We build small assembly cells and need a three-axis linear gantry that stands on a bench and moves a gripper over trays and fixtures.
The gripper, the control cabinet and the cell's guard are ours.

1. Payload: 3 kg, gripper included.
2. Travel in normal work: at least 270 mm front to back, 400 mm side to side and 110 mm upright, measured at the bare tool face on a flat bench.
3. Speed: at least 1.5 m/s in both level directions and 0.5 m/s upright. It must return to a taught point within 0.2 mm.
4. Space: at most 1,050 mm wide, 850 mm deep and 560 mm high, with every axis at any point of its travel.
5. Mass: at most 35 kg, so that two people can lift it onto the bench.
6. Bench: flat steel plate, which we drill and tap M6 to suit.
7. Gripper mount: four M6 threads on 64 x 42 mm, and two 4 mm dowel holes 30 mm apart, 11 mm behind the front pair of threads.
8. Gripper supply: 24 V at 0.5 A, signal lines, and room for one 6 mm air hose.
9. Power: 230 V single phase, with 500 W of rated motor power. All wiring must leave through one heavy-duty connector, size 10B, to match the hood on our cabinet's cable.
10. Safety: the load must not drop when power fails. An overrun at 1.5 m/s must be caught at every end of the level axes without damage.
11. Surroundings: dry, clean indoor cell behind a guard.
12. Volume: 300 a year.
13. Cost: aim for 2,400 euros each, assembled, without the cabinet.

# The design

**What has to move**

I start with masses, because speed and stops follow from them. My first estimate is 9 kg for the side-to-side slide with column and payload, and 20 kg for everything that moves front to back. At 1.5 m/s the 20 kg carry 20 × 1.5² / 2 = 22.5 J.

One rail with an overhanging beam would be cheapest. But with the slide 400 mm out, the rail sees 9 × 9.81 × 0.4 = 35 N m, and on guide tracks 56 mm apart that is 630 N up on one and down on the other. With a rail at each end of the beam, the same load is 88 N shared by two rails. I take two rails, 700 mm apart, with the beam across them and an upright column on the beam's carriage.

The lengths follow from the travel. Each end loses 36 mm to a housing lip and stop pin, and a carriage with its strikers is 168 mm long. A 550 mm rail leaves 550 - 72 - 168 = 310 mm between stops, and a 700 mm beam leaves 460 mm. The controller uses 276 and 427 mm of these.

**Belts, and one motor for two rails**

A ball screw of 20 mm lead would turn at 4,500 rpm for 1.5 m/s, and a plain servo gives 3,000. A toothed belt suits the speed: 5 mm pitch, 30 mm wide, with steel cords, on 22-tooth pulleys that move it 110 mm a turn. Driven directly, a 200 W servo of 0.64 N m gives only 0.64 / 0.0175 = 37 N. A 24:72 belt stage brings 0.64 × 3 / 0.0175 × 0.92 = 101 N, about 300 N at peak, and 1.83 m/s. At peak the 20 kg accelerate at 15 m/s² and reach 1.5 m/s in about 75 mm.

The two rails could have a servo each. Two of 200 W would break the 500 W limit, and two of 100 W would still add a motor, a drive and the task of keeping them in step. Instead a link shaft turns the second rail's pulley. With 50 N on each belt, its 492 mm of 12.7 mm bar twists by about 0.04 mm at the belt, which I accept.

**One profile for rails and beam**

The cost aim decides the guides. Ball rails on all three modules would need long milled seats. I have one 60 x 48 mm profile extruded in 6063, with grooves into which 10 mm hardened shafts are rolled. Rails and beam together use 1.8 m a gantry, or 540 m a year. The profile also holds a trough for the belt, a chamber for its return run, screw ports and nut slots. In aluminium it keeps the lift within two people's reach; the same section in steel would weigh nearly three times as much.

Each carriage runs on four grooved rollers. Two sit on fixed studs and two on studs 0.75 mm eccentric, which set the preload. The column hangs 118.5 mm ahead of the beam's middle. Column and payload weigh about 47 N, so the tracks, 56 mm apart, take 47 × 118.5 / 56 = 100 N from that moment.

The beam's adapters are located by dowels. At each end the outer dowel stands in a round hole and sets the span; the inner one stands in a slot and sets the beam square, so their spacing needs no close tolerance.

**The upright axis**

With its top plate the column already stands 499 mm above the bench at its upper stop. A screw with the 121 mm motor in line on top would reach 620 mm, past the 560 allowed. A belt would put a part that can break between brake and load. I choose a rack on the column and a pinion on a 5:1 planetary reducer, with the motor lying level behind.

A 100 W servo gives 0.32 × 5 / 0.01 × 0.94 = 150 N against 47 N of weight, and 0.63 m/s. At peak the pinion sees 0.95 × 5 = 4.75 N m, and the reducer is rated at 6. The motor's spring-applied brake holds 0.32 × 5 / 0.01 = 160 N.

The column runs on a 15 mm miniature ball rail with two runners 94 mm apart. Take full side thrust at the bottom stop, with the tool face 261 mm below the runners' middle: 3 kg × 33 m/s² × (0.261 / 0.094 + 0.5) = 324 N on the lower runner from a payload centred at the tool face, against a rating of 4.61 kN.

**Stops**

Sprung strikers under each carriage meet steel pins. Each slides on two screws against two polyurethane tubes, designed to take 14 J in 14 mm at 2 kN. Front to back two pairs work together, for 28 J. The upright axis stops on four small bumpers. On a flat bench the bare tool plate lands 23 mm before the column's top plate reaches the upper two, so there only the limit sensor guards it.

The pins are 29 mm long, so that the cushions can use their whole stroke. With pins of 14 mm the carriage would meet a cover screw at the drive ends after 7.6 mm, which is good for about 0.9 m/s. At the beam's idler end its energy chain would pull taut about 5 mm past the stop, and at its drive end after about 3 mm. Side to side, a tool plate that is level with the rails' carriages would also meet one of them after about 4 mm. The longer pins cost 30 mm of travel on each level axis, and even the nearest obstacle lies 3 + 15 = 18 mm past the stop. Each pin carries 1.15 kN at most and would yield at about 6 kN, before it could buckle. But at the idler ends its shoulder presses on 6.8 mm² of the 5052 cover with 169 MPa, and that sheet may yield at 160, so the shoulder must grow.

**How the pieces are made**

At 300 a year, plates and housings are milled from 6061 bar; I don't want casting tools for them. Carriage and column are extruded, since their slots and ducts run full length. Covers and trays are 1.52 mm 5052 sheet, laser-cut and folded. Shafts, studs, rack and pinion are C45, with rack and pinion teeth induction hardened. Motors, reducer, rollers, bearings, pulleys, belts, ball rail, sensors and chains are bought.

**Cables**

Cables of 6 mm run in two energy chains of 48 mm radius, eight cable diameters. One lies on a tray behind the beam, the other beside the right rail. From there the cables pass under that rail and through its foot to a ten-hole gland on the 10B connector. Each chain keeps one lane free for the air hose. The gripper's electrical socket is on the slide.

**Assembly and service**

Each belt module is built alone: tracks, nuts, housings, pulleys, belt, then the carriage lowered over the belt clamp. The right rail is set on trestles and the left one coupled to it. The bridge is lowered onto its dowels, then the column unit is bolted on. The harness is laid in opened chains, never threaded. Last, the rails are eased to the bridge and the feet bolted down. The long belts are tensioned by two screws at each idler, and the rack is greased every 500 hours.

**Check against the brief**

- Payload, 3 kg: met as far as the drive and column guide figures above show. The rollers' load under acceleration must still be set against their rating; beam stiffness is to be tested.
- Travel: met, 276 x 427 x 128 mm. On a flat bench all but 14 mm of the gripper's own length comes off the 128, so a long gripper needs the gantry on blocks and the lower limit flag reset.
- Speed: met, 1.83 and 0.63 m/s. Repeatability: to be tested.
- Space: met, about 945 x 745 mm, and 499 mm high at the upper stop.
- Mass: met, about 27.5 kg by estimate.
- Bench: met, eight holes for M6. The drive cover clears the bench by only 1 mm, so the plate must be flat.
- Gripper mount: met, M6 on 64 x 42 mm and 4 mm holes 30 mm apart, 11 mm behind the front pair. Gripper supply: met as far as the slide; the loop down to the gripper is the user's. The air hose has to leave the rail's tray by a way of its own, because the foot's tunnel is full.
- Power and connector: met, 200 + 200 + 100 W.
- Load held without power: met, 160 N against 47.
- Overrun at 1.5 m/s: missed, as both sums exceed what the cushions are designed for. The moving masses bring 22.5 J front to back and 9 × 1.5² / 2 = 10.1 J side to side. A drive that still pushes at its peak adds 300 N × 14 mm = 4.2 J, and its rotor about 2 J. That makes 28.7 J against the cushions' 28 J, and 16.3 J against 14 J, so side to side they give about 14 × √(16.3 / 14) = 15 mm, at 2.2 kN. The nearest obstacle lies 18 mm past the stop, which leaves 3 mm. The limit sensors stand only 10 to 15 mm before the stops, less than the braking distance, so the cushions must do this work alone. With the slide at one end of the beam, 13 of the 20 kg can fall to one rail's pair, or 28.7 × 13 / 20 = 18.7 J, at 2.3 kN. So the cushions need more capacity. Before release, a crash test at 1.5 m/s, with the drive still pushing, has to prove pins and cushions.
- Surroundings: met for a dry, guarded cell. Belts, rollers and rack run open, without wipers.
- Volume: met by processes that need little tooling beyond extrusion dies.
- Cost: not costed, so the 2,400 euros stay open until parts and work are priced. The shared profile, the repeated drive module and the single front-to-back motor serve it.

design.py (build123d, millimetres) builds the pieces and their assembly, and ends with product, the parts list, where each made piece names the folder of its shop programs. Part 1 of 3:

FILE: design.py
import math

from build123d import *


# ---- Layout. The controller's X runs along -y, its Y along +x.
SPAN = 700
RAIL_L, BEAM_L = 550, 700
RAIL_Y = -152  # middle of the base rails
SLIDE_X = 227  # middle of the beam's carriage
FOOT_YS = (-337, -2)
X_RANGE, Y_RANGE, Z_RANGE = (-3, 307), (-457, 3), (-71, 108)
X_SOFT, Y_SOFT, Z_SOFT = (14, 290), (-441, -14), (-34, 94)  # the controller's limits, just inside the limit sensors

# ---- Metric screws; all but the earth screws and those in plastics or lock nuts go in with medium thread locker
PITCH = {2: 0.4, 3: 0.5, 4: 0.7, 5: 0.8, 6: 1, 8: 1.25}
CLEAR = {3: 3.4, 4: 4.5, 5: 5.5, 6: 6.6}
COUNTERBORE = {3: 6, 4: 7.5, 5: 10, 6: 11}
CAP_HEAD = {2: (3.8, 1.5), 3: (5.5, 2.5), 4: (7, 3), 5: (8.5, 4), 6: (10, 5)}  # ISO 4762: head, key
BUTTON_HEAD = {3: (5.7, 2), 4: (7.6, 2.5), 5: (9.5, 3)}  # ISO 7380
SUNK_HEAD = {4: (9, 2.5), 5: (11.2, 3)}  # ISO 10642
WASHER = {5: (5.3, 10, 1), 8: (8.4, 16, 1.6)}  # ISO 7089: bore, outside, thickness
LEAD_IN, SEAT_LEAD = 0.5, 0.3


def grid(xs, ys):
    return [(x, y) for x in xs for y in ys]


def both(v):
    return (-v, v)


def rectangle(x0, x1, y0, y1, r=0):
    """Corners (x, y, radius), anticlockwise."""
    return [(x0, y0, r), (x1, y0, r), (x1, y1, r), (x0, y1, r)]


# ---- Rail profile: x along it, y across, z up from its underside
RAIL_W, RAIL_H, RAIL_TOP_W, RAIL_WALL = 60, 48, 54, 2
RAIL_SHOULDER_Z = 45.6
TRACK_D, TRACK_Y, TRACK_Z = 10, 28, 40
TROUGH_W, TROUGH_Z = 34.6, 41.4
RETURN_Z = (8.3, 15.5)  # chamber of the belt's return run
FLUTE_ZS, FLUTE_R = (17, 21, 25, 32.5), 1
PORT_Y, PORT_BOSS_R, PORT_DEPTH = 13, 4.5, 14  # M5 screw ports
PORTS = grid(both(PORT_Y), (22.5, 35.5))
SIDE_SLOT_Z, UNDER_SLOT_Y = 8.5, 18
SLOT_OPEN, SLOT_LIP, SLOT_W, SLOT_DEEP, SLOT_BEVEL = 5.2, 1.8, 8.6, 6.3, 1.6  # slot 5 of the 20 mm profile system
MINI_OPEN, MINI_LIP, MINI_W, MINI_H, MINI_DEEP = 3.2, 1.6, 6, 2.2, 6.5  # slot for DIN 562 M3 nuts

# ---- Foot
FOOT_L, FOOT_W, FOOT_T = 40, 88, 12
FOOT_OUTLINE = rectangle(*both(FOOT_L / 2), *both(FOOT_W / 2), 1.5)
FOOT_BOLTS = grid([0], both(38.2))  # M6: head and key pass the track
FOOT_SCREWS = grid([0], both(UNDER_SLOT_Y))
SLOT_GRIP = 4.5  # metal that an M5 x 10 passes on its way into a slot nut
TUNNEL_W, TUNNEL_H = 50, FOOT_T - SLOT_GRIP  # cable way, open to the bench

# ---- Long belt and its pulleys, HTD 5M
BELT_PITCH, BELT_W, PULLEY_TEETH = 5, 30, 22
HTD = {5: dict(back=1.17, land=0.57, depth=1.9, root=1.65, tip=0.7, groove=2.16),
       3: dict(back=0.8, land=0.38, depth=1.1, root=1.0, tip=0.4, groove=1.28)}
PULLEY_R = PULLEY_TEETH * BELT_PITCH / (2 * math.pi)
PULLEY_FACE, PULLEY_W, PULLEY_FLANGE_D = 32, 35, 39
PULLEY_HUB_D, PULLEY_HUB_L = 17, 43.6  # 0.4 of end play between the bearings
AXIS_X, AXIS_Z, IDLER_X = 27, 29, 28  # from the profile's end and underside

# ---- Sheet metal
SHEET, BEND_R, SEAM = 1.52, 1.52, 0.25
SETBACK = SHEET + BEND_R

# ---- End housings: x from the profile's end
SKIRT_Z = 2  # lower edge of lid and idler cover
BLOCK_L, BLOCK_W, BLOCK_Z0, BLOCK_Z1 = 49.5, 69, SKIRT_Z + SHEET, 61
BLOCK_OUTLINE = rectangle(*both(BLOCK_W / 2), BLOCK_Z0, BLOCK_Z1, 1)
BLOCK_WALL, BLOCK_BEVEL = 6, 1.2
ROOM_W = 45
DRIVE_ROOM, IDLER_ROOM = (rectangle(*both(ROOM_W / 2), z, 52, 6.5) for z in (-5, 6))  # the drive pulley's room is open to the lid
WINDOWS = [rectangle(-19, 19, z - 3.5, z + 3.5, 3.4) for z in (12, 46)]
LIP_L, LIP_W, LIP_Z = 7, 46, 51
LIP = rectangle(*both(LIP_W / 2), LIP_Z, BLOCK_Z1)
IDLER_LIP_L = LIP_L - SHEET  # the idler cover's flange makes up the rest
BUFFERS, BUFFER_D, BUFFER_L = grid(both(12), [56]), 4.5, 29  # long enough for the cushions' whole stroke
BUFFER_STUD, BUFFER_FLATS = 6, 4
LID_SCREWS, SMALL_TAP = grid([-26], (17, 41)), 7  # in the end face, on the motor plate's side
BEARING_D, BEARING_W, BEARING_FLANGE_D, BEARING_FLANGE_T = 28, 8, 30.5, 1.5  # F6001
BEARING_SEAT, RECESS_D, RECESS_DEEP = BEARING_D - 0.01, 38, 6
FLANGE_HOLES = grid(both(18), both(18))  # M4, about the pulley's axis
BEARING_OUT = BLOCK_W / 2 - RECESS_DEEP + BEARING_FLANGE_T
BEARING_IN = BEARING_OUT - BEARING_W
AXLE_D, AXLE_L, AXLE_SLOT_W, TENSION = 7.98, 68, 8.1, 5
AXLE_SLOT = rectangle(IDLER_X - (TENSION + AXLE_SLOT_W) / 2, IDLER_X + (TENSION + AXLE_SLOT_W) / 2, AXIS_Z - AXLE_SLOT_W / 2,
                      AXIS_Z + AXLE_SLOT_W / 2, 4)
TENSION_Y, TENSION_SINK, TENSION_DEEP = 28.5, 4.5, 32
IDLER_BEARING = (8, 22, 7)  # 608
IDLER_SPACER = (8.2, 12, 4.9)  # bore, outside, length
LID_PATH = [(BLOCK_WALL - 2, 0), (BLOCK_L + SHEET, 0), (BLOCK_L + SHEET, BLOCK_Z1 - SKIRT_Z)]
HOOD_L, HOOD_W, HOOD_H = 52.5, 74, 61
HOOD_Z = SKIRT_Z + HOOD_H
HOOD_FLANGE, HOOD_HOLES = HOOD_Z - LIP_Z, [(y, HOOD_Z - z) for y, z in BUFFERS]

# ---- Drive shafts: z along the axis from the rail's middle, toward the motor's side
SHAFT_D, SEAT_D, STUB_D = 12, 12.005, 11.98
SHAFT_SHORT, SHAFT_LONG = 33, 70
CLIP_D, CLIP_SLOT = 11.5, 1.1  # DIN 471 12 x 1
KEY_W, KEY_L, KEY_DEEP, HUB_KEYWAY = 4, 20, 2.5, 1.8  # DIN 6885 A
STUB_KEY_Z = 54
COUPLING_D, COUPLING_L, COUPLING_GAP = 25, 32, 2
LINK_L = SPAN - 2 * (SHAFT_LONG + COUPLING_GAP)
LINK_BAR, LINK_END = 12.7, 32

# ---- 3:1 reduction, HTD 3M, in the drive shaft's frame
STAGE_PITCH, STAGE_W, WHEEL_TEETH, MOTOR_TEETH = 3, 15, 72, 24
STAGE_C = 74.45  # for a belt of 300 mm
HUB_Z, HUB_L, RIM_T, STAGE_FACE = 43, 7.5, 1.2, 16.6
WHEEL_HUB_D, MOTOR_HUB_D = 33, 27
STAGE_Z = HUB_Z + HUB_L + RIM_T + STAGE_FACE / 2
MOTOR_SQ, MOTOR_L, MOTOR_FLANGE, MOTOR_FLAT, MOTOR_CAP = 76, 104, 6, 45, 8
MOTOR_PILOT, MOTOR_SHAFT_D, MOTOR_SHAFT_L = 70, 14, 30
MOTOR_HOLES = grid(both(31.8), both(31.8))  # 90 mm circle
MOTOR_PLUG_Z, MOTOR_PLUG_W, MOTOR_PLUG_H, MOTOR_PLUG_YS = -80, 15, 9, (-6, 16)
PLATE_W, PLATE_T = 76.5, 8
PLATE_OUTLINE = rectangle(*both(PLATE_W / 2), -38, 113.5, 2)
PLATE_SLIDE, PILOT_DEEP, PLATE_BORE = 1, 3.2, 20
PILOT_POCKET = rectangle(-35.1, 35.1, STAGE_C - 35.1 - PLATE_SLIDE, STAGE_C + 35.1 + PLATE_SLIDE, 35)
MOTOR_SLOTS = [rectangle(x - 2.75, x + 2.75, STAGE_C + y - 2.75 - PLATE_SLIDE, STAGE_C + y + 2.75 + PLATE_SLIDE, 2.7) for x, y in MOTOR_HOLES]
PANEL_SCREWS = grid([32], (-20, 24))  # M5
COVER_W, COVER_Y0, COVER_Y1, COVER_H = 80, -40, 115.5, 63.5  # its lower end clears the bench by 1
COVER_SCREWS = grid((-25, 28, 98), [5])

# ---- Carriage: z from its underside
CARRIAGE_L, CARRIAGE_W, CARRIAGE_T, CARRIAGE_Z = 166, 138, 20, 50
CARRIAGE_OUTLINE = rectangle(*both(CARRIAGE_L / 2), *both(CARRIAGE_W / 2), 14)
RELIEF_W, RELIEF_DEEP, CARRIAGE_SLOT_Z = 46, 1.5, 13.5
CHANNEL_W, CHANNEL_DEEP = BELT_W + 0.4, 9
ROLLER_D, ROLLER_W, ROLLER_BORE, ROLLER_REACH = 35, 15.9, 12, 20.65  # LFR 5201-10
ROLLERS = [(x, y) for y in both(TRACK_Y + ROLLER_REACH) for x in both(63)]  # two fixed, then two eccentric
ROLLER_Z = TRACK_Z - CARRIAGE_Z
ROLLER_SPACER = (12.1, 18, -ROLLER_Z - ROLLER_W / 2)
STUD_HOLE, NUT_WELL_D, NUT_WELL = 10, 20, 9.6
STUD_SEAT_D, STUD_SHANK_D, ECCENTRIC = 11.99, 9.98, 0.75
STUD_HEAD_D, STUD_HEAD_T, STUD_FLATS = 17, 2.5, 14
STUD_Z = (ROLLER_Z - ROLLER_W / 2, -0.5, 9, 19.5)  # head, end of seat, of shank, of thread
DECK_X, DECK_Y, DECK_SINK = 33, 47, 9
DECK_HOLES = grid((-DECK_X, 0, DECK_X), both(DECK_Y))  # M6, for the Z base
BRIDGE_HOLES = grid(both(26), both(57.5))  # M6, for the beam's adapters, outside the feet
PIN_D, PIN_L, PIN_PROUD = 4, 10, 4  # dowels of the frame
PIN_PRESS, PIN_SLIP, PIN_ROOM = PIN_D - 0.02, PIN_D + 0.02, PIN_PROUD + 1
DECK_PINS = [(30, -38), (-30, 38)]
CARRIAGE_POCKETS = [rectangle(*sorted((a * 35, a * 77)), *sorted((b * 19, b * 36)), 5) for a, b in grid(both(1), both(1))]
CARRIAGE_POCKET_DEEP = 15.5
CLAMP_L, CLAMP_W, CLAMP_SHOE_W, CLAMP_T = 62, 53, 33.6, 5.5
CLAMP_Z0, CLAMP_LAND_Z, CLAMP_TOOTH_Z, CLAMP_TOOTH_D = -8, -4.1, -4.6, 3.3
CLAMP_TEETH = [(k + 0.5) * BELT_PITCH for k in range(-6, 6)]
CLAMP_OUTLINE = rectangle(*both(CLAMP_L / 2), *both(CLAMP_W / 2))
CLAMP_SCREWS, CLAMP_SINK = grid(both(18), both(21)), 6
CLAMP_SEAT = rectangle(*both(CLAMP_L / 2 + 0.1), *both(CLAMP_W / 2 + 5), 5)
PAD_GAP, PAD_FLANGE = 1.55, 4  # the pad squeezes the belt's 1.74 mm web by 0.2
PAD_Z, PAD_TOP = CLAMP_LAND_Z + PAD_GAP, CLAMP_T + PAD_FLANGE
PAD_SCREWS, PAD_POCKET, PAD_POCKET_DEEP = grid([0], both(21)), rectangle(*both(18), *both(12.5), 6), 8
STRIKER_FACE, STRIKER_T, STRIKER_SINK = CARRIAGE_L / 2 + 1, 8.5, 5
STRIKER_OUTLINE = rectangle(*both(BELT_W / 2), -1.6, CHANNEL_DEEP - 0.2, 0.5)
CUSHION = (4.2, 10, 45)  # bore, outside, free length; a pair takes 14 J in 14 mm, at 2 kN
CUSHIONS, CUSHION_TAP = grid(both(6), [3.6]), 9

# ---- Beam adapters: x from the rail's middle, outward
ADAPTER_W, ADAPTER_T = 84, 16
ADAPTER_OUT, LEFT_ADAPTER_IN, RIGHT_ADAPTER_IN = CARRIAGE_W / 2, -151, -124
ADAPTER_TAPS, CARRIAGE_PINS = ([(-y, x) for x, y in points] for points in (BRIDGE_HOLES, DECK_PINS))
ADAPTER_TAP = 11
NOTCH_X, NOTCH_Y = -17, -34  # clears the drive cover
LEFT_ADAPTER = rectangle(LEFT_ADAPTER_IN, ADAPTER_OUT, *both(ADAPTER_W / 2), 2)
RIGHT_ADAPTER = [(RIGHT_ADAPTER_IN, -ADAPTER_W / 2, 2), (NOTCH_X - 8, -ADAPTER_W / 2, 2), (NOTCH_X, NOTCH_Y, 7), (ADAPTER_OUT, NOTCH_Y, 2),
                 (ADAPTER_OUT, ADAPTER_W / 2, 2), (RIGHT_ADAPTER_IN, ADAPTER_W / 2, 2)]
DUCT_W, DUCT_H = 34, 7  # cable way, open to the carriage
ADAPTER_PINS = grid((-106, -14), [0])  # they set the span and the bridge's squareness
BEAM_INNER_PINS, BEAM_OUTER_PINS = (grid(both(SPAN / 2 + x), [y]) for x, y in ADAPTER_PINS)
PIN_SLOT_L = 6  # the inner dowels are free by 1 each way along the beam
RAIL_Z = FOOT_T
BEAM_Z = RAIL_Z + CARRIAGE_Z + CARRIAGE_T + ADAPTER_T
DECK_Z = BEAM_Z + CARRIAGE_Z + CARRIAGE_T


def adapter_pockets(inner):
    return [rectangle(inner + 6, -63, -35, 35, 7), rectangle(-52, 52, -25, 25, 7)]


def adapter_screws(inner):
    return grid((inner + 18, -14), both(UNDER_SLOT_Y))


# ---- Z bracket. Upright pieces: x across, y up from the middle, z forward from the plate's back
Z_W, Z_H, Z_PLATE_T, Z_PLATE_Y = 102, 140, 18, -66
Z_BASE_T, Z_BASE_REAR = 10, 67
Z_EARTH_X, Z_SPLITTER = 30, (10.5, 63.5)
Z_BASE_OUTLINE = rectangle(*both(Z_W / 2), Z_PLATE_Y, Z_BASE_REAR)
Z_PLATE_OUTLINE = rectangle(*both(Z_W / 2), *both(Z_H / 2))
GUSSET_X, GUSSET_T = 21, 8
GUSSET_OUTLINE = [(0, 0, 0), (119, 0, 0), (119, 5, 2), (53, Z_H - Z_BASE_T, 3), (0, Z_H - Z_BASE_T, 0)]
GUSSET_FOOT_SCREWS, GUSSET_FOOT_SINK = (35, 95), 6
GUSSET_FOOT_HOLES = [(GUSSET_X, Z_PLATE_Y + s) for s in GUSSET_FOOT_SCREWS]
GUSSET_SCREWS = grid([GUSSET_X], both(47))
BASE_SCREWS, BASE_PINS = (grid(xs, [(Z_BASE_T - Z_H) / 2]) for xs in (both(42), (-28, 18)))
Z_GRIP, M4_TAP = 4, 10
PINION_X, MODULE, PINION_TEETH, BACKLASH = -20, 1, 20, 0.06
PINION_R = MODULE * PINION_TEETH / 2
PINION_BORE, PINION_HUB_D, PINION_HUB_L, PINION_FACE, PINION_Z = 9, 17, 6, 10, 3
PINION_KEY_W, PINION_KEY_L, PINION_KEY_DEEP, PINION_KEYWAY = 3, 14, 1.8, 1.4  # DIN 6885 A
GUIDE_X, GUIDE_L, GUIDE_W, GUIDE_H, GUIDE_SINK = 18, 320, 15, 10, 4.5  # miniature profile rail 15
GUIDE_HOLES, GUIDE_TAP = [40 * k + 20 for k in range(-4, 4)], 6
RUNNER_W, RUNNER_L, RUNNER_H, RUNNER_SEAT, RUNNER_YS = 32, 42, 16, 11, both(47)
RUNNER_HOLES, RUNNER_SINK = grid(both(12.5), both(10)), 4.5
RUNNER_SCREWS = [(GUIDE_X + x, at + y) for at in RUNNER_YS for x, y in RUNNER_HOLES]
RUNNER_WAY = (GUIDE_X - RUNNER_W / 2, GUIDE_X + RUNNER_W / 2 + 0.5)  # its first wall is the runners' datum shoulder
SHOULDER_Z = RUNNER_SEAT + 3
RACK_WAY, RACK_WAY_Z = (-13, 0.4), 8.5
PUSH_YS, PUSH_Z = both(54), 13.5  # set screws that hold the runners against the shoulder
RACK_H, RACK_FACE, RACK_TEETH, RACK_Z = 11, 10, 102, 10
RACK_L = RACK_TEETH * math.pi * MODULE
RACK_OUTLINE = rectangle(-RACK_H, 0, *both(RACK_L / 2))
RACK_HOLE_X, RACK_SCREWS, RACK_DOWELS, RACK_SINK = -4.2, (-140, -70, 0, 70, 140), both(105), 3.5
DOWEL_D, DOWEL_L = 3, 16
SPACER_T = 10
SPACER_OUTLINE = rectangle(-31, 31, -32, 32, 2)
REDUCER_SQ, REDUCER_L, REDUCER_NECK, REDUCER_PILOT, REDUCER_RATIO = 52, 82, (10, 57), 35, 5
REDUCER_HOLES = grid(both(21.2), both(21.2))  # M4, 60 mm circle
CLAMP_HUB_D, HUB_SCREW, HUB_SCREW_SEAT, KEY_HOLE = 24, (7.5, -72), 3, 6.5
Z_MOTOR_SQ, Z_MOTOR_L, Z_MOTOR_FLANGE, Z_MOTOR_PILOT, Z_MOTOR_SHAFT_D, Z_MOTOR_SHAFT_L = 52, 121, 5, 40, 8, 22
Z_BRAKE_Z, Z_ENCODER_Z, Z_ENCODER_SQ = -62, -92, 50
Z_OUTLETS, Z_OUTLET_W = ((-116, -101, 8), (-70, -52, 7), (-50, -32, 9)), 20  # from, to, height: encoder, brake, power
JAW_IN, JAW_T, JAW_REBATE_X, JAW_REBATE = -27.5, 18, -35, 7
JAW_OUTLINE = rectangle(-Z_W / 2, JAW_IN, *both(Z_H / 2))
JAW_SCREWS, JAW_SINK = grid([-42], both(29)), 6
BUMPER_D, BUMPER_L, BUMPER_PROUD, BUMPER_AT = 8, 18, 4, (-33.2, 12.5)  # a pair takes 1.7 J in 3.2 mm, at 1.05 kN
BUMPER_BORES = ((9.3, 10), (BUMPER_D - 0.2, BUMPER_L - BUMPER_PROUD))  # diameter and depth: room to bulge, and the seat

# ---- Column: about its middle screw, y to the rear, z up from its lower end
COLUMN_Y, COLUMN_Z, COLUMN_L, COLUMN_W, COLUMN_WALL = -118.5, RAIL_Z + 44, 327, 52, 2.5
COLUMN_NOSE, COLUMN_NOSE_R, COLUMN_BACK = -30.5, 55, 25.5
BEAD_W, BEAD_Y, RIB_W, RIB_Y = 6, 31.5, 8, 32.5
COLUMN_SLOT_Y, CORE_R = 14, 19.5
LEDGE_X, LEDGE_W, LEDGE_Y = GUIDE_X - GUIDE_W / 2, 3, COLUMN_BACK + 1.5  # datum edge of the guide rail's milled seat
COLUMN_PINS = [(0, -18), (-RIB_W / 2, 28)]  # they locate the tool plate
CORE_STEPS = [(23.5, -8.5, 8.5), (17, 8.5, 15.5), (13, 15.5, 23)]  # half width, from, to
COLUMN_PORTS = [(0, 0), (-17.5, 20), (17.5, 20)]
CRESCENT = [(-23.5, -11, 1.7), (-23.5, -22.4, 1.7), (0, -33.8, 49), (23.5, -22.4, 1.7), (23.5, -11, 1.7), (19, -11, 1.7), (12.7, -22, 19),
            (-12.7, -22, 19), (-19, -11, 1.7)]
END_T, END_SINK = 8, 4.5
END_OUTLINE = [(-37.5, -20.7, 6), (0, -38.2, 70), (37.5, -20.7, 6), (37.5, 42, 7), (-37.5, 42, 7)]
END_HOLES = grid(both(32), (-11, 31))
TOOL_DOWELS, TOOL_DOWEL_D = grid(both(15), [0]), 4
TOOL_PLATE_PINS = [(-x, y) for x, y in COLUMN_PINS]
SPARE_FLAG_Z = 22
FLAG_ZS = (266, 60)  # set in the slot: lower limit, 10 mm before the bare tool plate meets the bench; home and upper limit

# ---- Inductive sensors: x across, y toward the sensing face from the screw holes, z off the seat
SENSOR_W, SENSOR_T, SENSOR_FACE, SENSOR_TAIL, SENSOR_STUB, SENSOR_GRIP = 14, 12, 19, 5, 4, 8.5
SENSOR_HOLES, SENSOR_TAP, SENSOR_LEAD_X = grid(both(4.5), [0]), 5, -3
BRACKET_T, BRACKET_SCREW, BRACKET_SINK = 11, (-11.5, 0), 4
BRACKET_OUTLINE = rectangle(-16, SENSOR_W / 2, *both(SENSOR_TAIL), 1)
X_SENSOR_YS, Y_SENSOR_XS = (-370, 22, 65), (-294, 252, 292)  # far limit, home, near limit
Z_SENSOR_X, Z_SENSOR_YS = -48, (41, -19.5, -41)  # lower limit, upper limit, home
Z_SENSOR_HOLES = [(Z_SENSOR_X, y + s) for y in Z_SENSOR_YS for s, _ in SENSOR_HOLES]

# ---- Energy chains and cable ways
CABLE_D, CABLE_PITCH, LEAD_D = 6, 6.5, 2
X_LANES, Y_LANES = 8, 6  # one lane of each is free for the tool's hose
CHAIN_R, CHAIN_H, CHAIN_PITCH, CHAIN_SIDE, CHAIN_FLOOR = 48, 15, 20, 4, 2.5
X_LINKS, Y_LINKS = 21, 20
X_CHAIN_X, X_CHAIN_ENDS = 483, (-10, 63)  # its middle, and its fixed and moving end
Y_CHAIN_Y, Y_CHAIN_ENDS = 102, (-30, SLIDE_X - 29)
CHAIN_END_L, CHAIN_JAW_L = 26, 14  # end bracket: y from its mouth, z off its seat
BAR_W, BAR_T, BAR_END = 10, 9.5, 4
BAR_Y, BAR_SEAT = BAR_W / 2 - CHAIN_END_L, CABLE_D - 0.5  # the clamps squeeze the jackets by a twelfth
ARM_W, ARM_WALL = CHAIN_END_L + 2, 5
X_ARM, Y_ARM = (31.75, 101.6, ARM_WALL), (19.05, 63.5, ARM_WALL)  # angle bar: foot, shelf, wall
X_SHELF_Z, Y_SHELF_Z = SHEET + 2 * CHAIN_R, DECK_Z + 2
X_ARM_SCREWS, Y_ARM_SCREWS = (grid([z - CARRIAGE_Z - CARRIAGE_SLOT_Z], both(9)) for z in (X_SHELF_Z - RAIL_Z, Y_SHELF_Z - BEAM_Z))
TRAY_LIP, TRAY_MARGIN, TRAY_EDGE_BREAK = 10, 5, 0.3
TRAY_DROP = BEAM_Z - Y_SHELF_Z + 2 * CHAIN_R  # Y tray: x to the rear, y along the beam, z down from its underside
TRAY_PATH = [(8, 0), (26, 0), (26, TRAY_DROP), (134, TRAY_DROP), (134, TRAY_DROP - TRAY_LIP)]
TRAY_START, TRAY_WALL_END, TRAY_END = Y_CHAIN_ENDS[0] - CHAIN_END_L - TRAY_MARGIN, 140, 222
TRAY_TAIL = [(32, TRAY_WALL_END, 0), (74, TRAY_END, 0)]  # where the cables leave for the duct
TRAY_SCREWS, Y_SPLITTER_X = grid([UNDER_SLOT_Y], (-50, 20, 130)), 75
X_TRAY_TABS, X_TRAY_TAB_W, X_TRAY_TAB_H = (39, 85), 16, 27  # X tray: x from the right rail's flank, z up from the bench
X_TRAY_FLOOR = (69.5, 144, X_CHAIN_ENDS[0] - CHAIN_END_L - TRAY_MARGIN, 170)
STRIP_L, X_STRIP_Y, Y_STRIP_X = 190, -170, -75
SPLITTER_L, SPLITTER_YS, SPLITTER_T, SPLITTER_GRIP = 48, (-4, 10), 12, 6.5
SENSOR_PLUG, TRUNK_PLUG, PLUG_NOSE = (5, 0.5, 6.5, 14), (8, 1, 10, 18), 5  # thread, pitch, outside, length
SENSOR_PORTS, TRUNK_PORT = grid((-2, 6, 14), [SPLITTER_T / 2]), (sum(SPLITTER_YS) / 2, SPLITTER_T / 2)
LUG_L, LUG_T, LUG_BARREL, SPRING_WASHER = 18, 1, 6.6, (4.1, 7.6, 0.9)

# ---- The base's connector, size 10B of the heavy-duty series, and its panel, in the X motor plate's frame
INLET_L, INLET_W, INLET_H, INLET_LUG, INLET_AT = 94, 57, 74, 5, (77, 62)
INLET_HOLES = grid(both(22.5), both(41))
GLAND_Z, GLAND_L, GLAND_RING, GLAND_HOLES = 34, 30, 21, 10  # M40, with a seal for ten cables
PANEL_T = 6
PANEL_OUTLINE = [(25.5, -27, 2), (45, -27, 9), (106, -6, 3), (106, 110, 3), (48, 110, 3), (48, 32, 9), (25.5, 32, 2)]
PANEL_WINDOW = rectangle(57, 97, 52, 94, 9)
PANEL_TAPS = [(INLET_AT[0] + x, INLET_AT[1] + y) for x, y in INLET_HOLES]
PANEL_EARTHS, PANEL_SPLITTER = grid((64, 96), [5]), (80, 40)

LOW = (Align.CENTER, Align.CENTER, Align.MIN)
HIGH = (Align.CENTER, Align.CENTER, Align.MAX)


# ---------------------------------------------------------------- features
def outline(corners, plane=Plane.XY):
    """A sketch through corners (x, y, radius)."""
    with BuildSketch() as flat:
        Polygon(*[c[:2] for c in corners], align=None)
        for x, y, r in corners:
            if r:
                fillet(flat.vertices().sort_by_distance((x, y, 0))[0], r)
    return plane * flat.sketch


def prism(corners, start, end, plane=Plane.XY, mode=Mode.ADD):
    extrude(outline(corners, plane.offset(start)), end - start, dir=plane.z_dir, mode=mode)


def rod(d, start, end, at=(0, 0), mode=Mode.ADD):
    with Locations((*at, start)):
        Cylinder(d / 2, end - start, align=LOW, mode=mode)


def mouths(side, level, points):
    """Places on the face at that level which looks toward side ("+Z", "-X" ...); points give the other two coordinates in order."""
    k = "XYZ".index(side[1])
    normal = [float(side[0] + "1") * (i == k) for i in range(3)]
    return [Plane((*p[:k], level, *p[k:]), z_dir=normal).location for p in points]


def drilled(places, d, depth):
    with Locations(*places):
        Cylinder(d / 2, depth, align=HIGH, mode=Mode.SUBTRACT)


def tapped(places, m, depth):
    """A blind thread, with the tap drill two pitches deeper."""
    drilled(places, m, depth)
    drilled(places, m - PITCH[m], depth + 2 * PITCH[m])


def reamed(places, d, depth):
    """A blind dowel hole, with its drill 1 mm deeper."""
    drilled(places, d, depth)
    drilled(places, round(d - 0.2, 1), depth + 1)


def counterbored(places, m, sink, depth):
    drilled(places, CLEAR[m], depth)
    drilled(places, COUNTERBORE[m], sink)


def coned(places, d, mouth):
    with Locations(*places):
        Cone(d / 2 - 0.2, mouth / 2, (mouth - d) / 2 + 0.2, align=HIGH, mode=Mode.SUBTRACT)


def countersunk(places, m, depth):
    drilled(places, CLEAR[m], depth)
    coned(places, CLEAR[m], SUNK_HEAD[m][0])


def t_slot():
    """Section of slot 5, opening toward -y."""
    half = [(SLOT_OPEN / 2, -1, 0), (SLOT_OPEN / 2, SLOT_LIP, 0), (SLOT_W / 2, SLOT_LIP, 0.3), (SLOT_W / 2, SLOT_DEEP - SLOT_BEVEL, 0),
            (SLOT_W / 2 - SLOT_BEVEL, SLOT_DEEP, 0)]
    return outline(half + [(-x, y, r) for x, y, r in half[::-1]])


def mini_slot():
    """Section of the square nuts' slot, opening toward -y."""
    half = [(MINI_OPEN / 2, -1, 0), (MINI_OPEN / 2, MINI_LIP, 0), (MINI_W / 2, MINI_LIP, 0), (MINI_W / 2, MINI_LIP + MINI_H, 0),
            (MINI_OPEN / 2, MINI_LIP + MINI_H, 0), (MINI_OPEN / 2, MINI_DEEP, 0.5)]
    return outline(half + [(-x, y, r) for x, y, r in half[::-1]])


def folded(path):
    """Corners of the section of a sheet that lies to the left of a path of square bends."""
    ways = [(Vector(b) - Vector(a)).normalized() for a, b in zip(path, path[1:])]
    near, far = [], []
    for (x, y), a, b in zip(path, ways[:1] + ways, ways + ways[-1:]):
        turn = round(a.cross(b).Z)
        out = a + b if turn else a
        near.append((x, y, {1: SETBACK, 0: 0, -1: BEND_R}[turn]))
        far.append((x - SHEET * out.Y, y + SHEET * out.X, {1: BEND_R, 0: 0, -1: SETBACK}[turn]))
    return near + far[::-1]


def corners_of(wire):
    """The vertices at which a wire kinks."""
    edges = wire.order_edges()
    kinks = [a @ 1 for a, b in zip(edges, [*edges[1:], edges[0]]) if (a % 1).get_angle(b % 0) > 5]
    return [v for v in wire.vertices() if any((Vector(v) - k).length < 1e-4 for k in kinks)]


# ---------------------------------------------------------------- belt module
def rail_section():
    half, flank = RAIL_W / 2, RAIL_W / 2 - RAIL_WALL - FLUTE_R
    with BuildSketch() as cells:
        add(outline(rectangle(-flank, flank, RETURN_Z[1] + RAIL_WALL, TROUGH_Z - RAIL_WALL)))
        with Locations(*grid(both(PORT_Y), [RAIL_H / 2])):
            Rectangle(RAIL_WALL, RAIL_H, mode=Mode.SUBTRACT)
        with Locations(*PORTS):
            Circle(PORT_BOSS_R, mode=Mode.SUBTRACT)
        with Locations(*[(y, z + math.copysign(PORT_BOSS_R, z - AXIS_Z)) for y, z in PORTS]):
            Rectangle(2 * PORT_BOSS_R, 2 * PORT_BOSS_R, mode=Mode.SUBTRACT)
        with Locations(*grid(both(TRACK_Y), [TRACK_Z])):
            Circle(TRACK_D / 2 + RAIL_WALL, mode=Mode.SUBTRACT)
        fillet([v for wire in cells.wires() for v in corners_of(wire)], 1)
        add(outline(rectangle(*both(TROUGH_W / 2), *RETURN_Z, 1)))
        add(outline(rectangle(*both(UNDER_SLOT_Y - SLOT_W / 2 - RAIL_WALL), RAIL_WALL, SLOT_DEEP, 1)))
    side = [(half, 0, 1), (half, RAIL_SHOULDER_Z, 0.5), (RAIL_TOP_W / 2, RAIL_H, 1), (TROUGH_W / 2, RAIL_H, 0.4), (TROUGH_W / 2, TROUGH_Z, 0.5)]
    slot = t_slot()
    with BuildSketch() as section:
        add(outline(side + [(-y, z, r) for y, z, r in side[::-1]]))
        add(cells.sketch, mode=Mode.SUBTRACT)
        with Locations(*grid(both(TRACK_Y), [TRACK_Z])):
            Circle(TRACK_D / 2 - 0.01, mode=Mode.SUBTRACT)
        with Locations(*grid(both(half), FLUTE_ZS)):
            Circle(FLUTE_R, mode=Mode.SUBTRACT)
        with Locations(*PORTS):
            Circle((5 - PITCH[5]) / 2, mode=Mode.SUBTRACT)
        with Locations(*grid(both(UNDER_SLOT_Y), [0]), *[Location((s * half, SIDE_SLOT_Z), s * 90) for s in both(1)]):
            add(slot, mode=Mode.SUBTRACT)
    return section.sketch


def rail_of(length):
    section = rail_section()
    with BuildPart() as rail:
        extrude(Plane.YZ.offset(-length / 2) * section, length, dir=(1, 0, 0))
        drilled(mouths("+X", length / 2, PORTS) + mouths("-X", -length / 2, PORTS), 5, PORT_DEPTH)
    return rail.part


def make_base_rail():
    return rail_of(RAIL_L)


def make_beam():
    """Each adapter's outer dowel stands in a reamed hole, which sets the span; its inner one in a slot, which sets it square."""
    profile = rail_of(BEAM_L)
    with BuildPart() as beam:
        add(profile)
        drilled(mouths("-Z", 0, BEAM_OUTER_PINS), PIN_SLIP, RAIL_WALL)
        with BuildSketch(), Locations(*BEAM_INNER_PINS):
            SlotOverall(PIN_SLOT_L, PIN_SLIP)
        extrude(amount=RAIL_WALL, mode=Mode.SUBTRACT)
        seat = beam.faces().filter_by(Plane.XY).sort_by_distance((0, 0, 0))[0]
        chamfer([edge for wire in seat.inner_wires() for edge in wire.edges()], SEAT_LEAD)
    return beam.part


def make_foot():
    with BuildPart() as foot:
        prism(FOOT_OUTLINE, 0, FOOT_T)
        Box(FOOT_L, TUNNEL_W, TUNNEL_H, align=LOW, mode=Mode.SUBTRACT)
        countersunk(mouths("-Z", TUNNEL_H, FOOT_SCREWS), 5, SLOT_GRIP)
        drilled(mouths("+Z", FOOT_T, FOOT_BOLTS), CLEAR[6], FOOT_T)
        coned(mouths("+Z", FOOT_T, FOOT_BOLTS), CLEAR[6], CLEAR[6] + 2 * LEAD_IN)
    return foot.part


def end_block(room, lip):
    """What the drive housing and the idler housing share."""
    with BuildPart() as block:
        prism(BLOCK_OUTLINE, 0, BLOCK_L, Plane.YZ)
        prism(LIP, -lip, 0, Plane.YZ)
        prism(room, BLOCK_WALL, BLOCK_L, Plane.YZ, Mode.SUBTRACT)
        for window in WINDOWS:
            prism(window, 0, BLOCK_WALL, Plane.YZ, Mode.SUBTRACT)
        countersunk(mouths("+X", BLOCK_WALL, PORTS), 5, BLOCK_WALL)
        tapped(mouths("-X", -lip, BUFFERS), 3, SMALL_TAP)
    return block.part


def bevel(x, z, dx, dz):
    """Cuts back the edge that runs along y through x, z."""
    prism([(x + dx, z, 0), (x, z, 0), (x, z + dz, 0)], *both(BLOCK_W), Plane.XZ, Mode.SUBTRACT)


def make_drive_housing():
    block, cheek = end_block(DRIVE_ROOM, LIP_L), (BLOCK_W - ROOM_W) / 2
    with BuildPart() as housing:
        add(block)
        bevel(BLOCK_L, BLOCK_Z0, -BLOCK_BEVEL, BLOCK_BEVEL)
        tapped(mouths("+X", BLOCK_L, LID_SCREWS), 3, SMALL_TAP)
        for side, level in (("+Y", BLOCK_W / 2), ("-Y", -BLOCK_W / 2)):
            drilled(mouths(side, level, [(AXIS_X, AXIS_Z)]), BEARING_SEAT, cheek)  # M7
            drilled(mouths(side, level, [(AXIS_X, AXIS_Z)]), RECESS_D, RECESS_DEEP)
            coned(mouths(side, level - math.copysign(RECESS_DEEP, level), [(AXIS_X, AXIS_Z)]), BEARING_D, BEARING_D + 2 * SEAT_LEAD)
            drilled(mouths(side, level, [(AXIS_X + x, AXIS_Z + z) for x, z in FLANGE_HOLES]), 4, cheek + 1.5)
    return housing.part


def make_idler_housing():
    block = end_block(IDLER_ROOM, IDLER_LIP_L)
    with BuildPart() as housing:
        add(block)
        bevel(-IDLER_LIP_L, BLOCK_Z1, BLOCK_BEVEL, -BLOCK_BEVEL)
        prism(AXLE_SLOT, *both(BLOCK_W), Plane.XZ, Mode.SUBTRACT)
        counterbored(mouths("+X", BLOCK_L, grid(both(TENSION_Y), [AXIS_Z])), 4, TENSION_SINK, TENSION_DEEP)
    return housing.part


def make_housing_lid():
    with BuildPart() as lid:
        prism(folded(LID_PATH), *both(BLOCK_W / 2), Plane.XZ)
        drilled(mouths("+X", BLOCK_L + SHEET, [(y, z - SKIRT_Z) for y, z in LID_SCREWS]), CLEAR[3], SHEET)
    return lid.part


def make_idler_cover():
    """Drops over the housing, and the two buffers clamp its flange. Its top lies on z = 0.
    The corners are folded shut, with a relief and a fine seam"""
    side = HOOD_W / 2
    with BuildPart() as hood:
        prism(folded([(-side, HOOD_H), (-side, 0), (side, 0), (side, HOOD_H)]), 0, HOOD_L - SETBACK, Plane.YZ)
        prism(folded([(0, 0), (HOOD_L, 0), (HOOD_L, HOOD_H)]), *both(side - SETBACK), Plane.XZ)
        prism(folded([(-LIP_L, HOOD_FLANGE), (-LIP_L, 0), (0, 0)]), *both(LIP_W / 2), Plane.XZ)
        prism(rectangle(HOOD_L - SHEET, HOOD_L, *both(side - SHEET - SEAM)), SETBACK, HOOD_H)
        for y in (-side, side - SHEET):
            prism(rectangle(HOOD_L - SETBACK, HOOD_L, y, y + SHEET), SETBACK, HOOD_H)
        drilled(mouths("-X", -LIP_L, HOOD_HOLES), CLEAR[3], SHEET)
    return hood.part


def make_idler_axle():
    with BuildPart() as axle:
        Cylinder(AXLE_D / 2, AXLE_L)
        chamfer(axle.edges().filter_by(GeomType.CIRCLE), LEAD_IN)
        drilled(mouths("+X", AXLE_D / 2, grid([0], both(TENSION_Y))), 4, AXLE_D)
    return axle.part


def ring_of(bore, outside, length):
    with BuildPart() as ring:
        rod(outside, 0, length)
        rod(bore, 0, length, mode=Mode.SUBTRACT)
    return ring.part


def make_idler_spacer():
    return ring_of(*IDLER_SPACER)


def make_roller_spacer():
    return ring_of(*ROLLER_SPACER)


def shaft_of(tail):
    with BuildPart() as shaft:
        rod(STUB_D, -tail, SHAFT_LONG)
        chamfer(shaft.edges().filter_by(GeomType.CIRCLE), LEAD_IN)
        rod(SEAT_D, *both(BEARING_OUT))  # k5
        for z in (-BEARING_OUT - CLIP_SLOT, BEARING_OUT):
            with BuildSketch(Plane.XY.offset(z)):
                Circle(SHAFT_D)
                Circle(CLIP_D / 2, mode=Mode.SUBTRACT)
            extrude(amount=CLIP_SLOT, mode=Mode.SUBTRACT)
        with BuildSketch(Plane.YZ.offset(SHAFT_D / 2 - KEY_DEEP)):
            with Locations((0, 0), (0, STUB_KEY_Z)):
                SlotOverall(KEY_L, KEY_W, rotation=90)
        extrude(amount=KEY_W, mode=Mode.SUBTRACT)
    return shaft.part


def make_drive_shaft():
    return shaft_of(SHAFT_SHORT)


def make_through_shaft():
    return shaft_of(SHAFT_LONG)


def make_link_shaft():
    """Turns the left rail's pulley with the right one's; it lies behind the beam"""
    with BuildPart() as shaft:
        Cylinder(STUB_D / 2, LINK_L)
        chamfer(shaft.edges().filter_by(GeomType.CIRCLE), LEAD_IN)
        Cylinder(LINK_BAR / 2, LINK_L - 2 * LINK_END)
    return shaft.part


def make_motor_plate():
    with BuildPart() as plate:
        prism(PLATE_OUTLINE, 0, PLATE_T)
        prism(PILOT_POCKET, 0, PILOT_DEEP, mode=Mode.SUBTRACT)
        for slot in MOTOR_SLOTS:
            prism(slot, 0, PLATE_T, mode=Mode.SUBTRACT)
        drilled(mouths("+Z", PLATE_T, [(0, 0), (0, STAGE_C)]), PLATE_BORE, PLATE_T)
        countersunk(mouths("+Z", PLATE_T, FLANGE_HOLES), 4, PLATE_T)
        drilled(mouths("+Z", PLATE_T, PANEL_SCREWS), 5, PLATE_T)
        tapped(mouths("-X", -PLATE_W / 2, COVER_SCREWS), 3, SMALL_TAP)
    return plate.part


def make_drive_cover():
    """Its face lies on z = 0. The corners are folded shut, with a relief and a fine seam"""
    side = COVER_W / 2
    with BuildPart() as cover:
        prism(folded([(-side, COVER_H), (-side, 0), (side, 0), (side, COVER_H)]), SETBACK - COVER_Y1, -SETBACK - COVER_Y0, Plane.XZ)
        prism(folded([(COVER_Y0, COVER_H), (COVER_Y0, 0), (COVER_Y1, 0), (COVER_Y1, COVER_H)]), *both(side - SETBACK), Plane.YZ)
        for y in (COVER_Y0, COVER_Y1 - SHEET):
            prism(rectangle(*both(side - SHEET - SEAM), y, y + SHEET), SETBACK, COVER_H)
        for x in (-side, side - SHEET):
            prism(rectangle(x, x + SHEET, COVER_Y0, COVER_Y1), SETBACK, COVER_H)
        drilled(mouths("+X", side, [(y, COVER_H - z) for y, z in COVER_SCREWS]), CLEAR[3], SHEET)
    return cover.part


def carriage_section():
    slot = mini_slot()
    with BuildSketch() as section:
        Rectangle(CARRIAGE_W, CARRIAGE_T, align=(Align.CENTER, Align.MIN))
        Rectangle(CHANNEL_W, 2 * CHANNEL_DEEP, mode=Mode.SUBTRACT)
        with Locations((0, CARRIAGE_T)):
            Rectangle(RELIEF_W, 2 * RELIEF_DEEP, mode=Mode.SUBTRACT)
        with Locations(*[Location((s * CARRIAGE_W / 2, CARRIAGE_SLOT_Z), s * 90) for s in both(1)]):
            add(slot, mode=Mode.SUBTRACT)
    return section.sketch


def make_carriage():
    section = carriage_section()
    with BuildPart() as plate:
        extrude(Plane.YZ * section, CARRIAGE_L / 2, both=True)
        prism(CARRIAGE_OUTLINE, 0, CARRIAGE_T, mode=Mode.INTERSECT)
        prism(CLAMP_SEAT, 0, PAD_TOP, mode=Mode.SUBTRACT)
        for pocket in CARRIAGE_POCKETS:
            prism(pocket, 0, CARRIAGE_POCKET_DEEP, mode=Mode.SUBTRACT)
        drilled(mouths("+Z", CARRIAGE_T, ROLLERS), STUD_HOLE, CARRIAGE_T)  # H7
        drilled(mouths("+Z", CARRIAGE_T, ROLLERS), NUT_WELL_D, NUT_WELL)
        coned(mouths("-Z", 0, ROLLERS), STUD_HOLE, STUD_HOLE + 2 * LEAD_IN)
        counterbored(mouths("-Z", 0, DECK_HOLES + BRIDGE_HOLES), 6, DECK_SINK, CARRIAGE_T)
        counterbored(mouths("+Z", CARRIAGE_T, CLAMP_SCREWS), 4, CLAMP_SINK, CARRIAGE_T)
        drilled(mouths("-Z", 0, DECK_PINS), PIN_PRESS, CARRIAGE_T)
    return plate.part


def make_belt_pad():
    """Is screwed down on the belt's ends while they lie open in the clamp; the cushions stand on its ends"""
    with BuildPart() as pad:
        prism(CLAMP_OUTLINE, CLAMP_T, PAD_TOP)
        prism(rectangle(*both(CLAMP_L / 2), *both(BELT_W / 2)), PAD_Z, CLAMP_T)
        prism(PAD_POCKET, PAD_TOP - PAD_POCKET_DEEP, PAD_TOP, mode=Mode.SUBTRACT)
        countersunk(mouths("+Z", PAD_TOP, PAD_SCREWS), 4, PAD_FLANGE)
        drilled(mouths("+Z", PAD_TOP, CLAMP_SCREWS), CLEAR[4], PAD_FLANGE)
        tapped(mouths("+X", CLAMP_L / 2, CUSHIONS) + mouths("-X", -CLAMP_L / 2, CUSHIONS), 4, CUSHION_TAP)
    return pad.part


def make_striker():
    """Meets the buffer pins, and slides on its two screws into the carriage, against the cushions."""
    with BuildPart() as striker:
        prism(STRIKER_OUTLINE, 0, STRIKER_T)
        counterbored(mouths("+Z", STRIKER_T, CUSHIONS), 4, STRIKER_SINK, STRIKER_T)
    return striker.part


def make_belt_clamp():
    """Holds each of the belt's butting ends by six teeth"""
    with BuildPart() as clamp:
        prism(CLAMP_OUTLINE, 0, CLAMP_T)
        prism(rectangle(*both(CLAMP_L / 2), *both(CLAMP_SHOE_W / 2)), CLAMP_Z0, 0)
        prism(rectangle(*both(CLAMP_L), *both(CHANNEL_W / 2)), CLAMP_LAND_Z, CLAMP_T, mode=Mode.SUBTRACT)
        drilled(mouths("+Y", CLAMP_SHOE_W / 2, grid(CLAMP_TEETH, [CLAMP_TOOTH_Z])), CLAMP_TOOTH_D, CLAMP_SHOE_W)
        drilled(mouths("+Z", CLAMP_T, CLAMP_SCREWS + PAD_SCREWS), 4, CLAMP_T)
    return clamp.part


def stud_of(throw):
    head, seat, shank, tip = STUD_Z
    with BuildPart() as stud:
        with BuildSketch(Plane.XY.offset(head)):
            Circle(STUD_HEAD_D / 2)
            Rectangle(STUD_HEAD_D, STUD_FLATS, mode=Mode.INTERSECT)
        extrude(amount=-STUD_HEAD_T)
        rod(STUD_SEAT_D, head, seat)
        for d, start, end in ((STUD_SHANK_D, seat, shank), (8, shank, tip)):
            rod(d, start, end, (-throw, 0))
            chamfer(stud.edges().filter_by(GeomType.CIRCLE).sort_by(Axis.Z)[-1], LEAD_IN)
    return stud.part


def make_fixed_stud():
    return stud_of(0)


def make_eccentric_stud():
    return stud_of(ECCENTRIC)


def make_left_adapter():
    with BuildPart() as plate:
        prism(LEFT_ADAPTER, 0, ADAPTER_T)
        for pocket in adapter_pockets(LEFT_ADAPTER_IN):
            prism(pocket, 0, ADAPTER_T - SLOT_GRIP, mode=Mode.SUBTRACT)
        drilled(mouths("-Z", 0, adapter_screws(LEFT_ADAPTER_IN)), CLEAR[5], ADAPTER_T)
        tapped(mouths("-Z", 0, ADAPTER_TAPS), 6, ADAPTER_TAP)
        drilled(mouths("-Z", 0, ADAPTER_PINS), PIN_PRESS, ADAPTER_T)
        reamed(mouths("-Z", 0, CARRIAGE_PINS), PIN_SLIP, PIN_ROOM)
    return plate.part


def make_right_adapter():
    with BuildPart() as plate:
        prism(RIGHT_ADAPTER, 0, ADAPTER_T)
        for pocket in adapter_pockets(RIGHT_ADAPTER_IN):
            prism(pocket, 0, ADAPTER_T - SLOT_GRIP, mode=Mode.SUBTRACT)
        prism(rectangle(RIGHT_ADAPTER_IN, ADAPTER_OUT, *both(DUCT_W / 2)), 0, DUCT_H, mode=Mode.SUBTRACT)
        drilled(mouths("-Z", 0, adapter_screws(RIGHT_ADAPTER_IN)), CLEAR[5], ADAPTER_T)
        tapped(mouths("-Z", 0, ADAPTER_TAPS), 6, ADAPTER_TAP)
        drilled(mouths("-Z", 0, ADAPTER_PINS), PIN_PRESS, ADAPTER_T)
        reamed(mouths("-Z", 0, CARRIAGE_PINS), PIN_SLIP, PIN_ROOM)
    return plate.part


def make_sensor_bracket():
    with BuildPart() as bracket:
        prism(BRACKET_OUTLINE, 0, BRACKET_T)
        counterbored(mouths("+Z", BRACKET_T, [BRACKET_SCREW]), 3, BRACKET_SINK, BRACKET_T)
        tapped(mouths("+Z", BRACKET_T, SENSOR_HOLES), 2, SENSOR_TAP)
    return bracket.part


# ---------------------------------------------------------------- Z axis
def make_z_base():
    with BuildPart() as plate:
        prism(Z_BASE_OUTLINE, 0, Z_BASE_T)
        drilled(mouths("-Z", 0, DECK_HOLES), 6, Z_BASE_T)
        counterbored(mouths("-Z", 0, GUSSET_FOOT_HOLES), 4, GUSSET_FOOT_SINK, Z_BASE_T)
        tapped(mouths("-Y", Z_PLATE_Y, [(x, Z_BASE_T / 2) for x, _ in BASE_SCREWS]), 4, M4_TAP)
        drilled(mouths("-Y", Z_PLATE_Y, [(x, Z_BASE_T / 2) for x, _ in BASE_PINS]), PIN_PRESS, PIN_L - PIN_PROUD)
        reamed(mouths("-Z", 0, DECK_PINS), PIN_SLIP, PIN_ROOM)
        tapped(mouths("+Y", Z_BASE_REAR, [(Z_EARTH_X, Z_BASE_T / 2)]), 4, M4_TAP)
        drilled(mouths("-Z", 0, [Z_SPLITTER]), 3, Z_BASE_T)  # M3
    return plate.part

def make_z_plate():
    with BuildPart() as plate:
        prism(Z_PLATE_OUTLINE, 0, Z_PLATE_T)
        prism(rectangle(*RUNNER_WAY, *both(Z_H)), RUNNER_SEAT, Z_PLATE_T, mode=Mode.SUBTRACT)
        prism(rectangle(*RACK_WAY, *both(Z_H)), RACK_WAY_Z, Z_PLATE_T, mode=Mode.SUBTRACT)
        prism(rectangle(RACK_WAY[1], RUNNER_WAY[0], *both(Z_H)), SHOULDER_Z, Z_PLATE_T, mode=Mode.SUBTRACT)
        drilled(mouths("+Z", Z_PLATE_T, BASE_PINS), PIN_SLIP, Z_PLATE_T)
        drilled(mouths("-Z", 0, [(PINION_X, 0)]), REDUCER_PILOT, Z_PLATE_T)  # H7
        coned(mouths("-Z", 0, [(PINION_X, 0)]), REDUCER_PILOT, REDUCER_PILOT + 2 * SEAT_LEAD)
        counterbored(mouths("+Z", Z_PLATE_T, [(PINION_X + x, y) for x, y in REDUCER_HOLES] + GUSSET_SCREWS + BASE_SCREWS), 4,
                     Z_PLATE_T - Z_GRIP, Z_PLATE_T)
        counterbored(mouths("-Z", 0, RUNNER_SCREWS), 3, RUNNER_SINK, RUNNER_SEAT)
        tapped(mouths("+Z", Z_PLATE_T, [(s * x, y) for s in both(1) for x, y in JAW_SCREWS]), 4, M4_TAP)
        drilled(mouths("+X", Z_W / 2, grid(PUSH_YS, [PUSH_Z])), 4, Z_W / 2 - RUNNER_WAY[1])
    return plate.part


def make_gusset():
    with BuildPart() as gusset:
        prism(GUSSET_OUTLINE, *both(GUSSET_T / 2))
        tapped(mouths("-Y", 0, grid(GUSSET_FOOT_SCREWS, [0])), 4, M4_TAP)
        tapped(mouths("-X", 0, [(y + Z_H / 2 - Z_BASE_T, 0) for _, y in GUSSET_SCREWS]), 4, M4_TAP)
    return gusset.part


def make_reducer_plate():
    with BuildPart() as plate:
        prism(SPACER_OUTLINE, 0, SPACER_T)
        drilled(mouths("-Z", 0, [(0, 0)]), REDUCER_PILOT, SPACER_T)  # H7
        coned(mouths("-Z", 0, [(0, 0)]), REDUCER_PILOT, REDUCER_PILOT + 2 * SEAT_LEAD)
        drilled(mouths("-Z", 0, REDUCER_HOLES), CLEAR[4], SPACER_T)
    return plate.part


def make_z_cheek():
    """Guards pinion and runners, and carries the sensors and bumpers; the right one is the left one given a half turn in its plane."""
    with BuildPart() as cheek:
        prism(JAW_OUTLINE, 0, JAW_T)
        prism(rectangle(JAW_REBATE_X, 0, *both(Z_H)), 0, JAW_REBATE, mode=Mode.SUBTRACT)
        counterbored(mouths("+Z", JAW_T, JAW_SCREWS), 4, JAW_SINK, JAW_T)
        tapped(mouths("+Z", JAW_T, Z_SENSOR_HOLES), 2, SENSOR_TAP)
        for d, depth in BUMPER_BORES:
            drilled(mouths("+Y", Z_H / 2, [BUMPER_AT]) + mouths("-Y", -Z_H / 2, [BUMPER_AT]), d, depth)
    return cheek.part


def column_section():
    half, slot = COLUMN_W / 2, mini_slot()
    with BuildSketch() as cells:
        Circle(CORE_R)
        Rectangle(COLUMN_W, COLUMN_W, align=(Align.CENTER, Align.MIN), mode=Mode.SUBTRACT)
        for x, y0, y1 in CORE_STEPS:
            add(outline(rectangle(-x, x, y0, y1)))
        Rectangle(COLUMN_WALL, 2 * COLUMN_BACK, mode=Mode.SUBTRACT)
        Circle(PORT_BOSS_R, mode=Mode.SUBTRACT)
        with Locations(COLUMN_PINS[0]):
            Circle(PIN_D, mode=Mode.SUBTRACT)
        fillet([v for wire in cells.wires() for v in corners_of(wire)], 1)
    with BuildSketch() as section:
        add(outline([(-half, COLUMN_NOSE - 1, 0), (half, COLUMN_NOSE - 1, 0), (half, LEDGE_Y, 1), (LEDGE_X - LEDGE_W, LEDGE_Y, 0.5),
                     (LEDGE_X - LEDGE_W, COLUMN_BACK, 0.5), (0, COLUMN_BACK, 0.5), (0, RIB_Y, 0.5), (-RIB_W, RIB_Y, 0.5),
                     (-RIB_W, COLUMN_BACK, 1), (BEAD_W - half, COLUMN_BACK, 1), (BEAD_W - half, BEAD_Y, 2.5), (-half, BEAD_Y, 3)]))
        with Locations((0, COLUMN_NOSE + COLUMN_NOSE_R)):
            Circle(COLUMN_NOSE_R, mode=Mode.INTERSECT)
        fillet(corners_of(section.wire()), 2.5)
        with Locations(*grid(both(half), [COLUMN_BACK - 3.5])):
            Circle(FLUTE_R, mode=Mode.SUBTRACT)
        with Locations(*[Location((s * half, COLUMN_SLOT_Y), s * 90) for s in both(1)]):
            add(slot, mode=Mode.SUBTRACT)
        add(cells.sketch, mode=Mode.SUBTRACT)
        add(outline(CRESCENT), mode=Mode.SUBTRACT)  # duct for the tool's hoses
    return section.sketch


def make_column():
    section, middle = column_section(), COLUMN_L / 2
    with BuildPart() as column:
        extrude(section, COLUMN_L, dir=(0, 0, 1))
        prism(rectangle(LEDGE_X, COLUMN_W, COLUMN_BACK, RIB_Y), 0, COLUMN_L, mode=Mode.SUBTRACT)
        drilled(mouths("-Z", 0, COLUMN_PINS), PIN_PRESS, PIN_L - PIN_PROUD)
        tapped(mouths("+Z", COLUMN_L, COLUMN_PORTS) + mouths("-Z", 0, COLUMN_PORTS), 4, M4_TAP)
        tapped(mouths("+Y", COLUMN_BACK, [(GUIDE_X, middle + z) for z in GUIDE_HOLES]), 3, GUIDE_TAP)
        drilled(mouths("+Y", RIB_Y, [(RACK_HOLE_X, middle + z) for z in RACK_SCREWS]), 3, RIB_Y - COLUMN_BACK + COLUMN_WALL)
        drilled(mouths("+Y", RIB_Y, [(RACK_HOLE_X, middle + z) for z in RACK_DOWELS]), DOWEL_D - 0.02, RIB_Y - COLUMN_BACK + COLUMN_WALL)
    return column.part


def make_top_plate():
    with BuildPart() as plate:
        prism(END_OUTLINE, 0, END_T)
        prism(CRESCENT, 0, END_T, mode=Mode.SUBTRACT)
        counterbored(mouths("+Z", END_T, COLUMN_PORTS), 4, END_SINK, END_T)
        drilled(mouths("+Z", END_T, END_HOLES), 5, END_T)  # M5
    return plate.part


def make_tool_plate():
    with BuildPart() as plate:
        prism(END_OUTLINE, 0, END_T)
        prism(CRESCENT, 0, END_T, mode=Mode.SUBTRACT)
        counterbored(mouths("+Z", END_T, COLUMN_PORTS), 4, END_SINK, END_T)
        drilled(mouths("+Z", END_T, END_HOLES), 6, END_T)  # M6
        drilled(mouths("+Z", END_T, TOOL_DOWELS), TOOL_DOWEL_D, END_T)  # H7
        drilled(mouths("+Z", END_T, TOOL_PLATE_PINS), PIN_SLIP, END_T)
    return plate.part


def make_rack():
    """Its back lies on x = 0 and its teeth point to -x. They are induction hardened, like the pinion's, and run in
    adhesive open-gear grease, which is brushed onto the rack above the Z plate every 500 hours."""
    lean, half = math.tan(math.radians(20)), math.pi * MODULE / 4 + BACKLASH / 2
    line = MODULE - RACK_H
    with BuildPart() as rack:
        prism(RACK_OUTLINE, 0, RACK_FACE)
        counterbored(mouths("-Z", 0, grid([RACK_HOLE_X], RACK_SCREWS)), 3, RACK_SINK, RACK_FACE)
        drilled(mouths("-Z", 0, grid([RACK_HOLE_X], RACK_DOWELS)), DOWEL_D + 0.02, RACK_FACE)
        with BuildSketch():
            with GridLocations(1, math.pi * MODULE, 1, RACK_TEETH):
                Polygon(*[(line + h * MODULE, s * (half - h * MODULE * lean)) for h, s in ((-1.2, -1), (1.25, -1), (1.25, 1), (-1.2, 1))], align=None)
        extrude(amount=RACK_FACE, mode=Mode.SUBTRACT)
    return rack.part


def make_pinion():
    base, root, tip = PINION_R * math.cos(math.radians(20)), PINION_R - 1.25 * MODULE, PINION_R + MODULE

    def flank(r, side):
        involute = [math.tan(a) - a for a in (math.radians(20), math.acos(min(base / r, 1)))]
        turn = (math.pi * MODULE / 2 - BACKLASH) / (2 * PINION_R) + involute[0] - involute[1]
        return r * math.cos(turn), side * r * math.sin(turn)

    with BuildSketch() as tooth:
        with BuildLine():
            for side in both(1):
                Polyline((0, 0), flank(root, side), flank(base, side))
                ThreePointArc(flank(base, side), flank(PINION_R, side), flank(tip, side))
            ThreePointArc(flank(tip, -1), (tip, 0), flank(tip, 1))
        make_face()
    with BuildPart() as pinion:
        with BuildSketch(Plane.XY.offset(PINION_HUB_L)):
            Circle(root)
            with PolarLocations(0, PINION_TEETH):
                add(tooth.sketch)
        extrude(amount=PINION_FACE)
        rod(PINION_HUB_D, 0, PINION_HUB_L)
        rod(PINION_BORE, 0, PINION_HUB_L + PINION_FACE, mode=Mode.SUBTRACT)  # H7
        coned(mouths("-Z", 0, [(0, 0)]), PINION_BORE, PINION_BORE + 2 * LEAD_IN)
        prism(rectangle(0, PINION_BORE / 2 + PINION_KEYWAY, *both(PINION_KEY_W / 2)), 0, PINION_HUB_L + PINION_FACE, mode=Mode.SUBTRACT)
        drilled(mouths("-X", -PINION_HUB_D / 2, [(0, PINION_HUB_L / 2)]), 3, PINION_HUB_D / 2)
    return pinion.part


# ---------------------------------------------------------------- cable ways
def bar_gap(lanes):
    return lanes * CABLE_PITCH + 1


def bar_screws(lanes):
    return both(bar_gap(lanes) / 2 + CHAIN_SIDE)


def bar_outline(lanes):
    return rectangle(*both(bar_screws(lanes)[1] + BAR_END), *both(BAR_W / 2), 2)


def cable_bar(lanes):
    """Presses the cables on a chain's end bracket, and holds that down."""
    with BuildPart() as bar:
        prism(bar_outline(lanes), 0, BAR_T)
        Box(bar_gap(lanes), BAR_W, BAR_SEAT, align=LOW, mode=Mode.SUBTRACT)
        drilled(mouths("+Z", BAR_T, grid(bar_screws(lanes), [0])), CLEAR[3], BAR_T)
    return bar.part


def make_x_cable_clamp():
    return cable_bar(X_LANES)


def make_y_cable_clamp():
    return cable_bar(Y_LANES)


X_ARM_TAPS = [(CHAIN_END_L / 2 + BAR_Y, X_CHAIN_X - (SPAN + CARRIAGE_W) / 2 + s) for s in bar_screws(X_LANES)]
Y_ARM_TAPS = [(-CHAIN_END_L / 2 - BAR_Y, Y_CHAIN_Y - CARRIAGE_W / 2 + s) for s in bar_screws(Y_LANES)]
X_TRAY_STUDS = [(X_CHAIN_X - (SPAN + RAIL_W) / 2 + s, X_CHAIN_ENDS[0] + BAR_Y) for s in bar_screws(X_LANES)]
Y_TRAY_STUDS = [(Y_CHAIN_Y + s, Y_CHAIN_ENDS[0] + BAR_Y) for s in bar_screws(Y_LANES)]
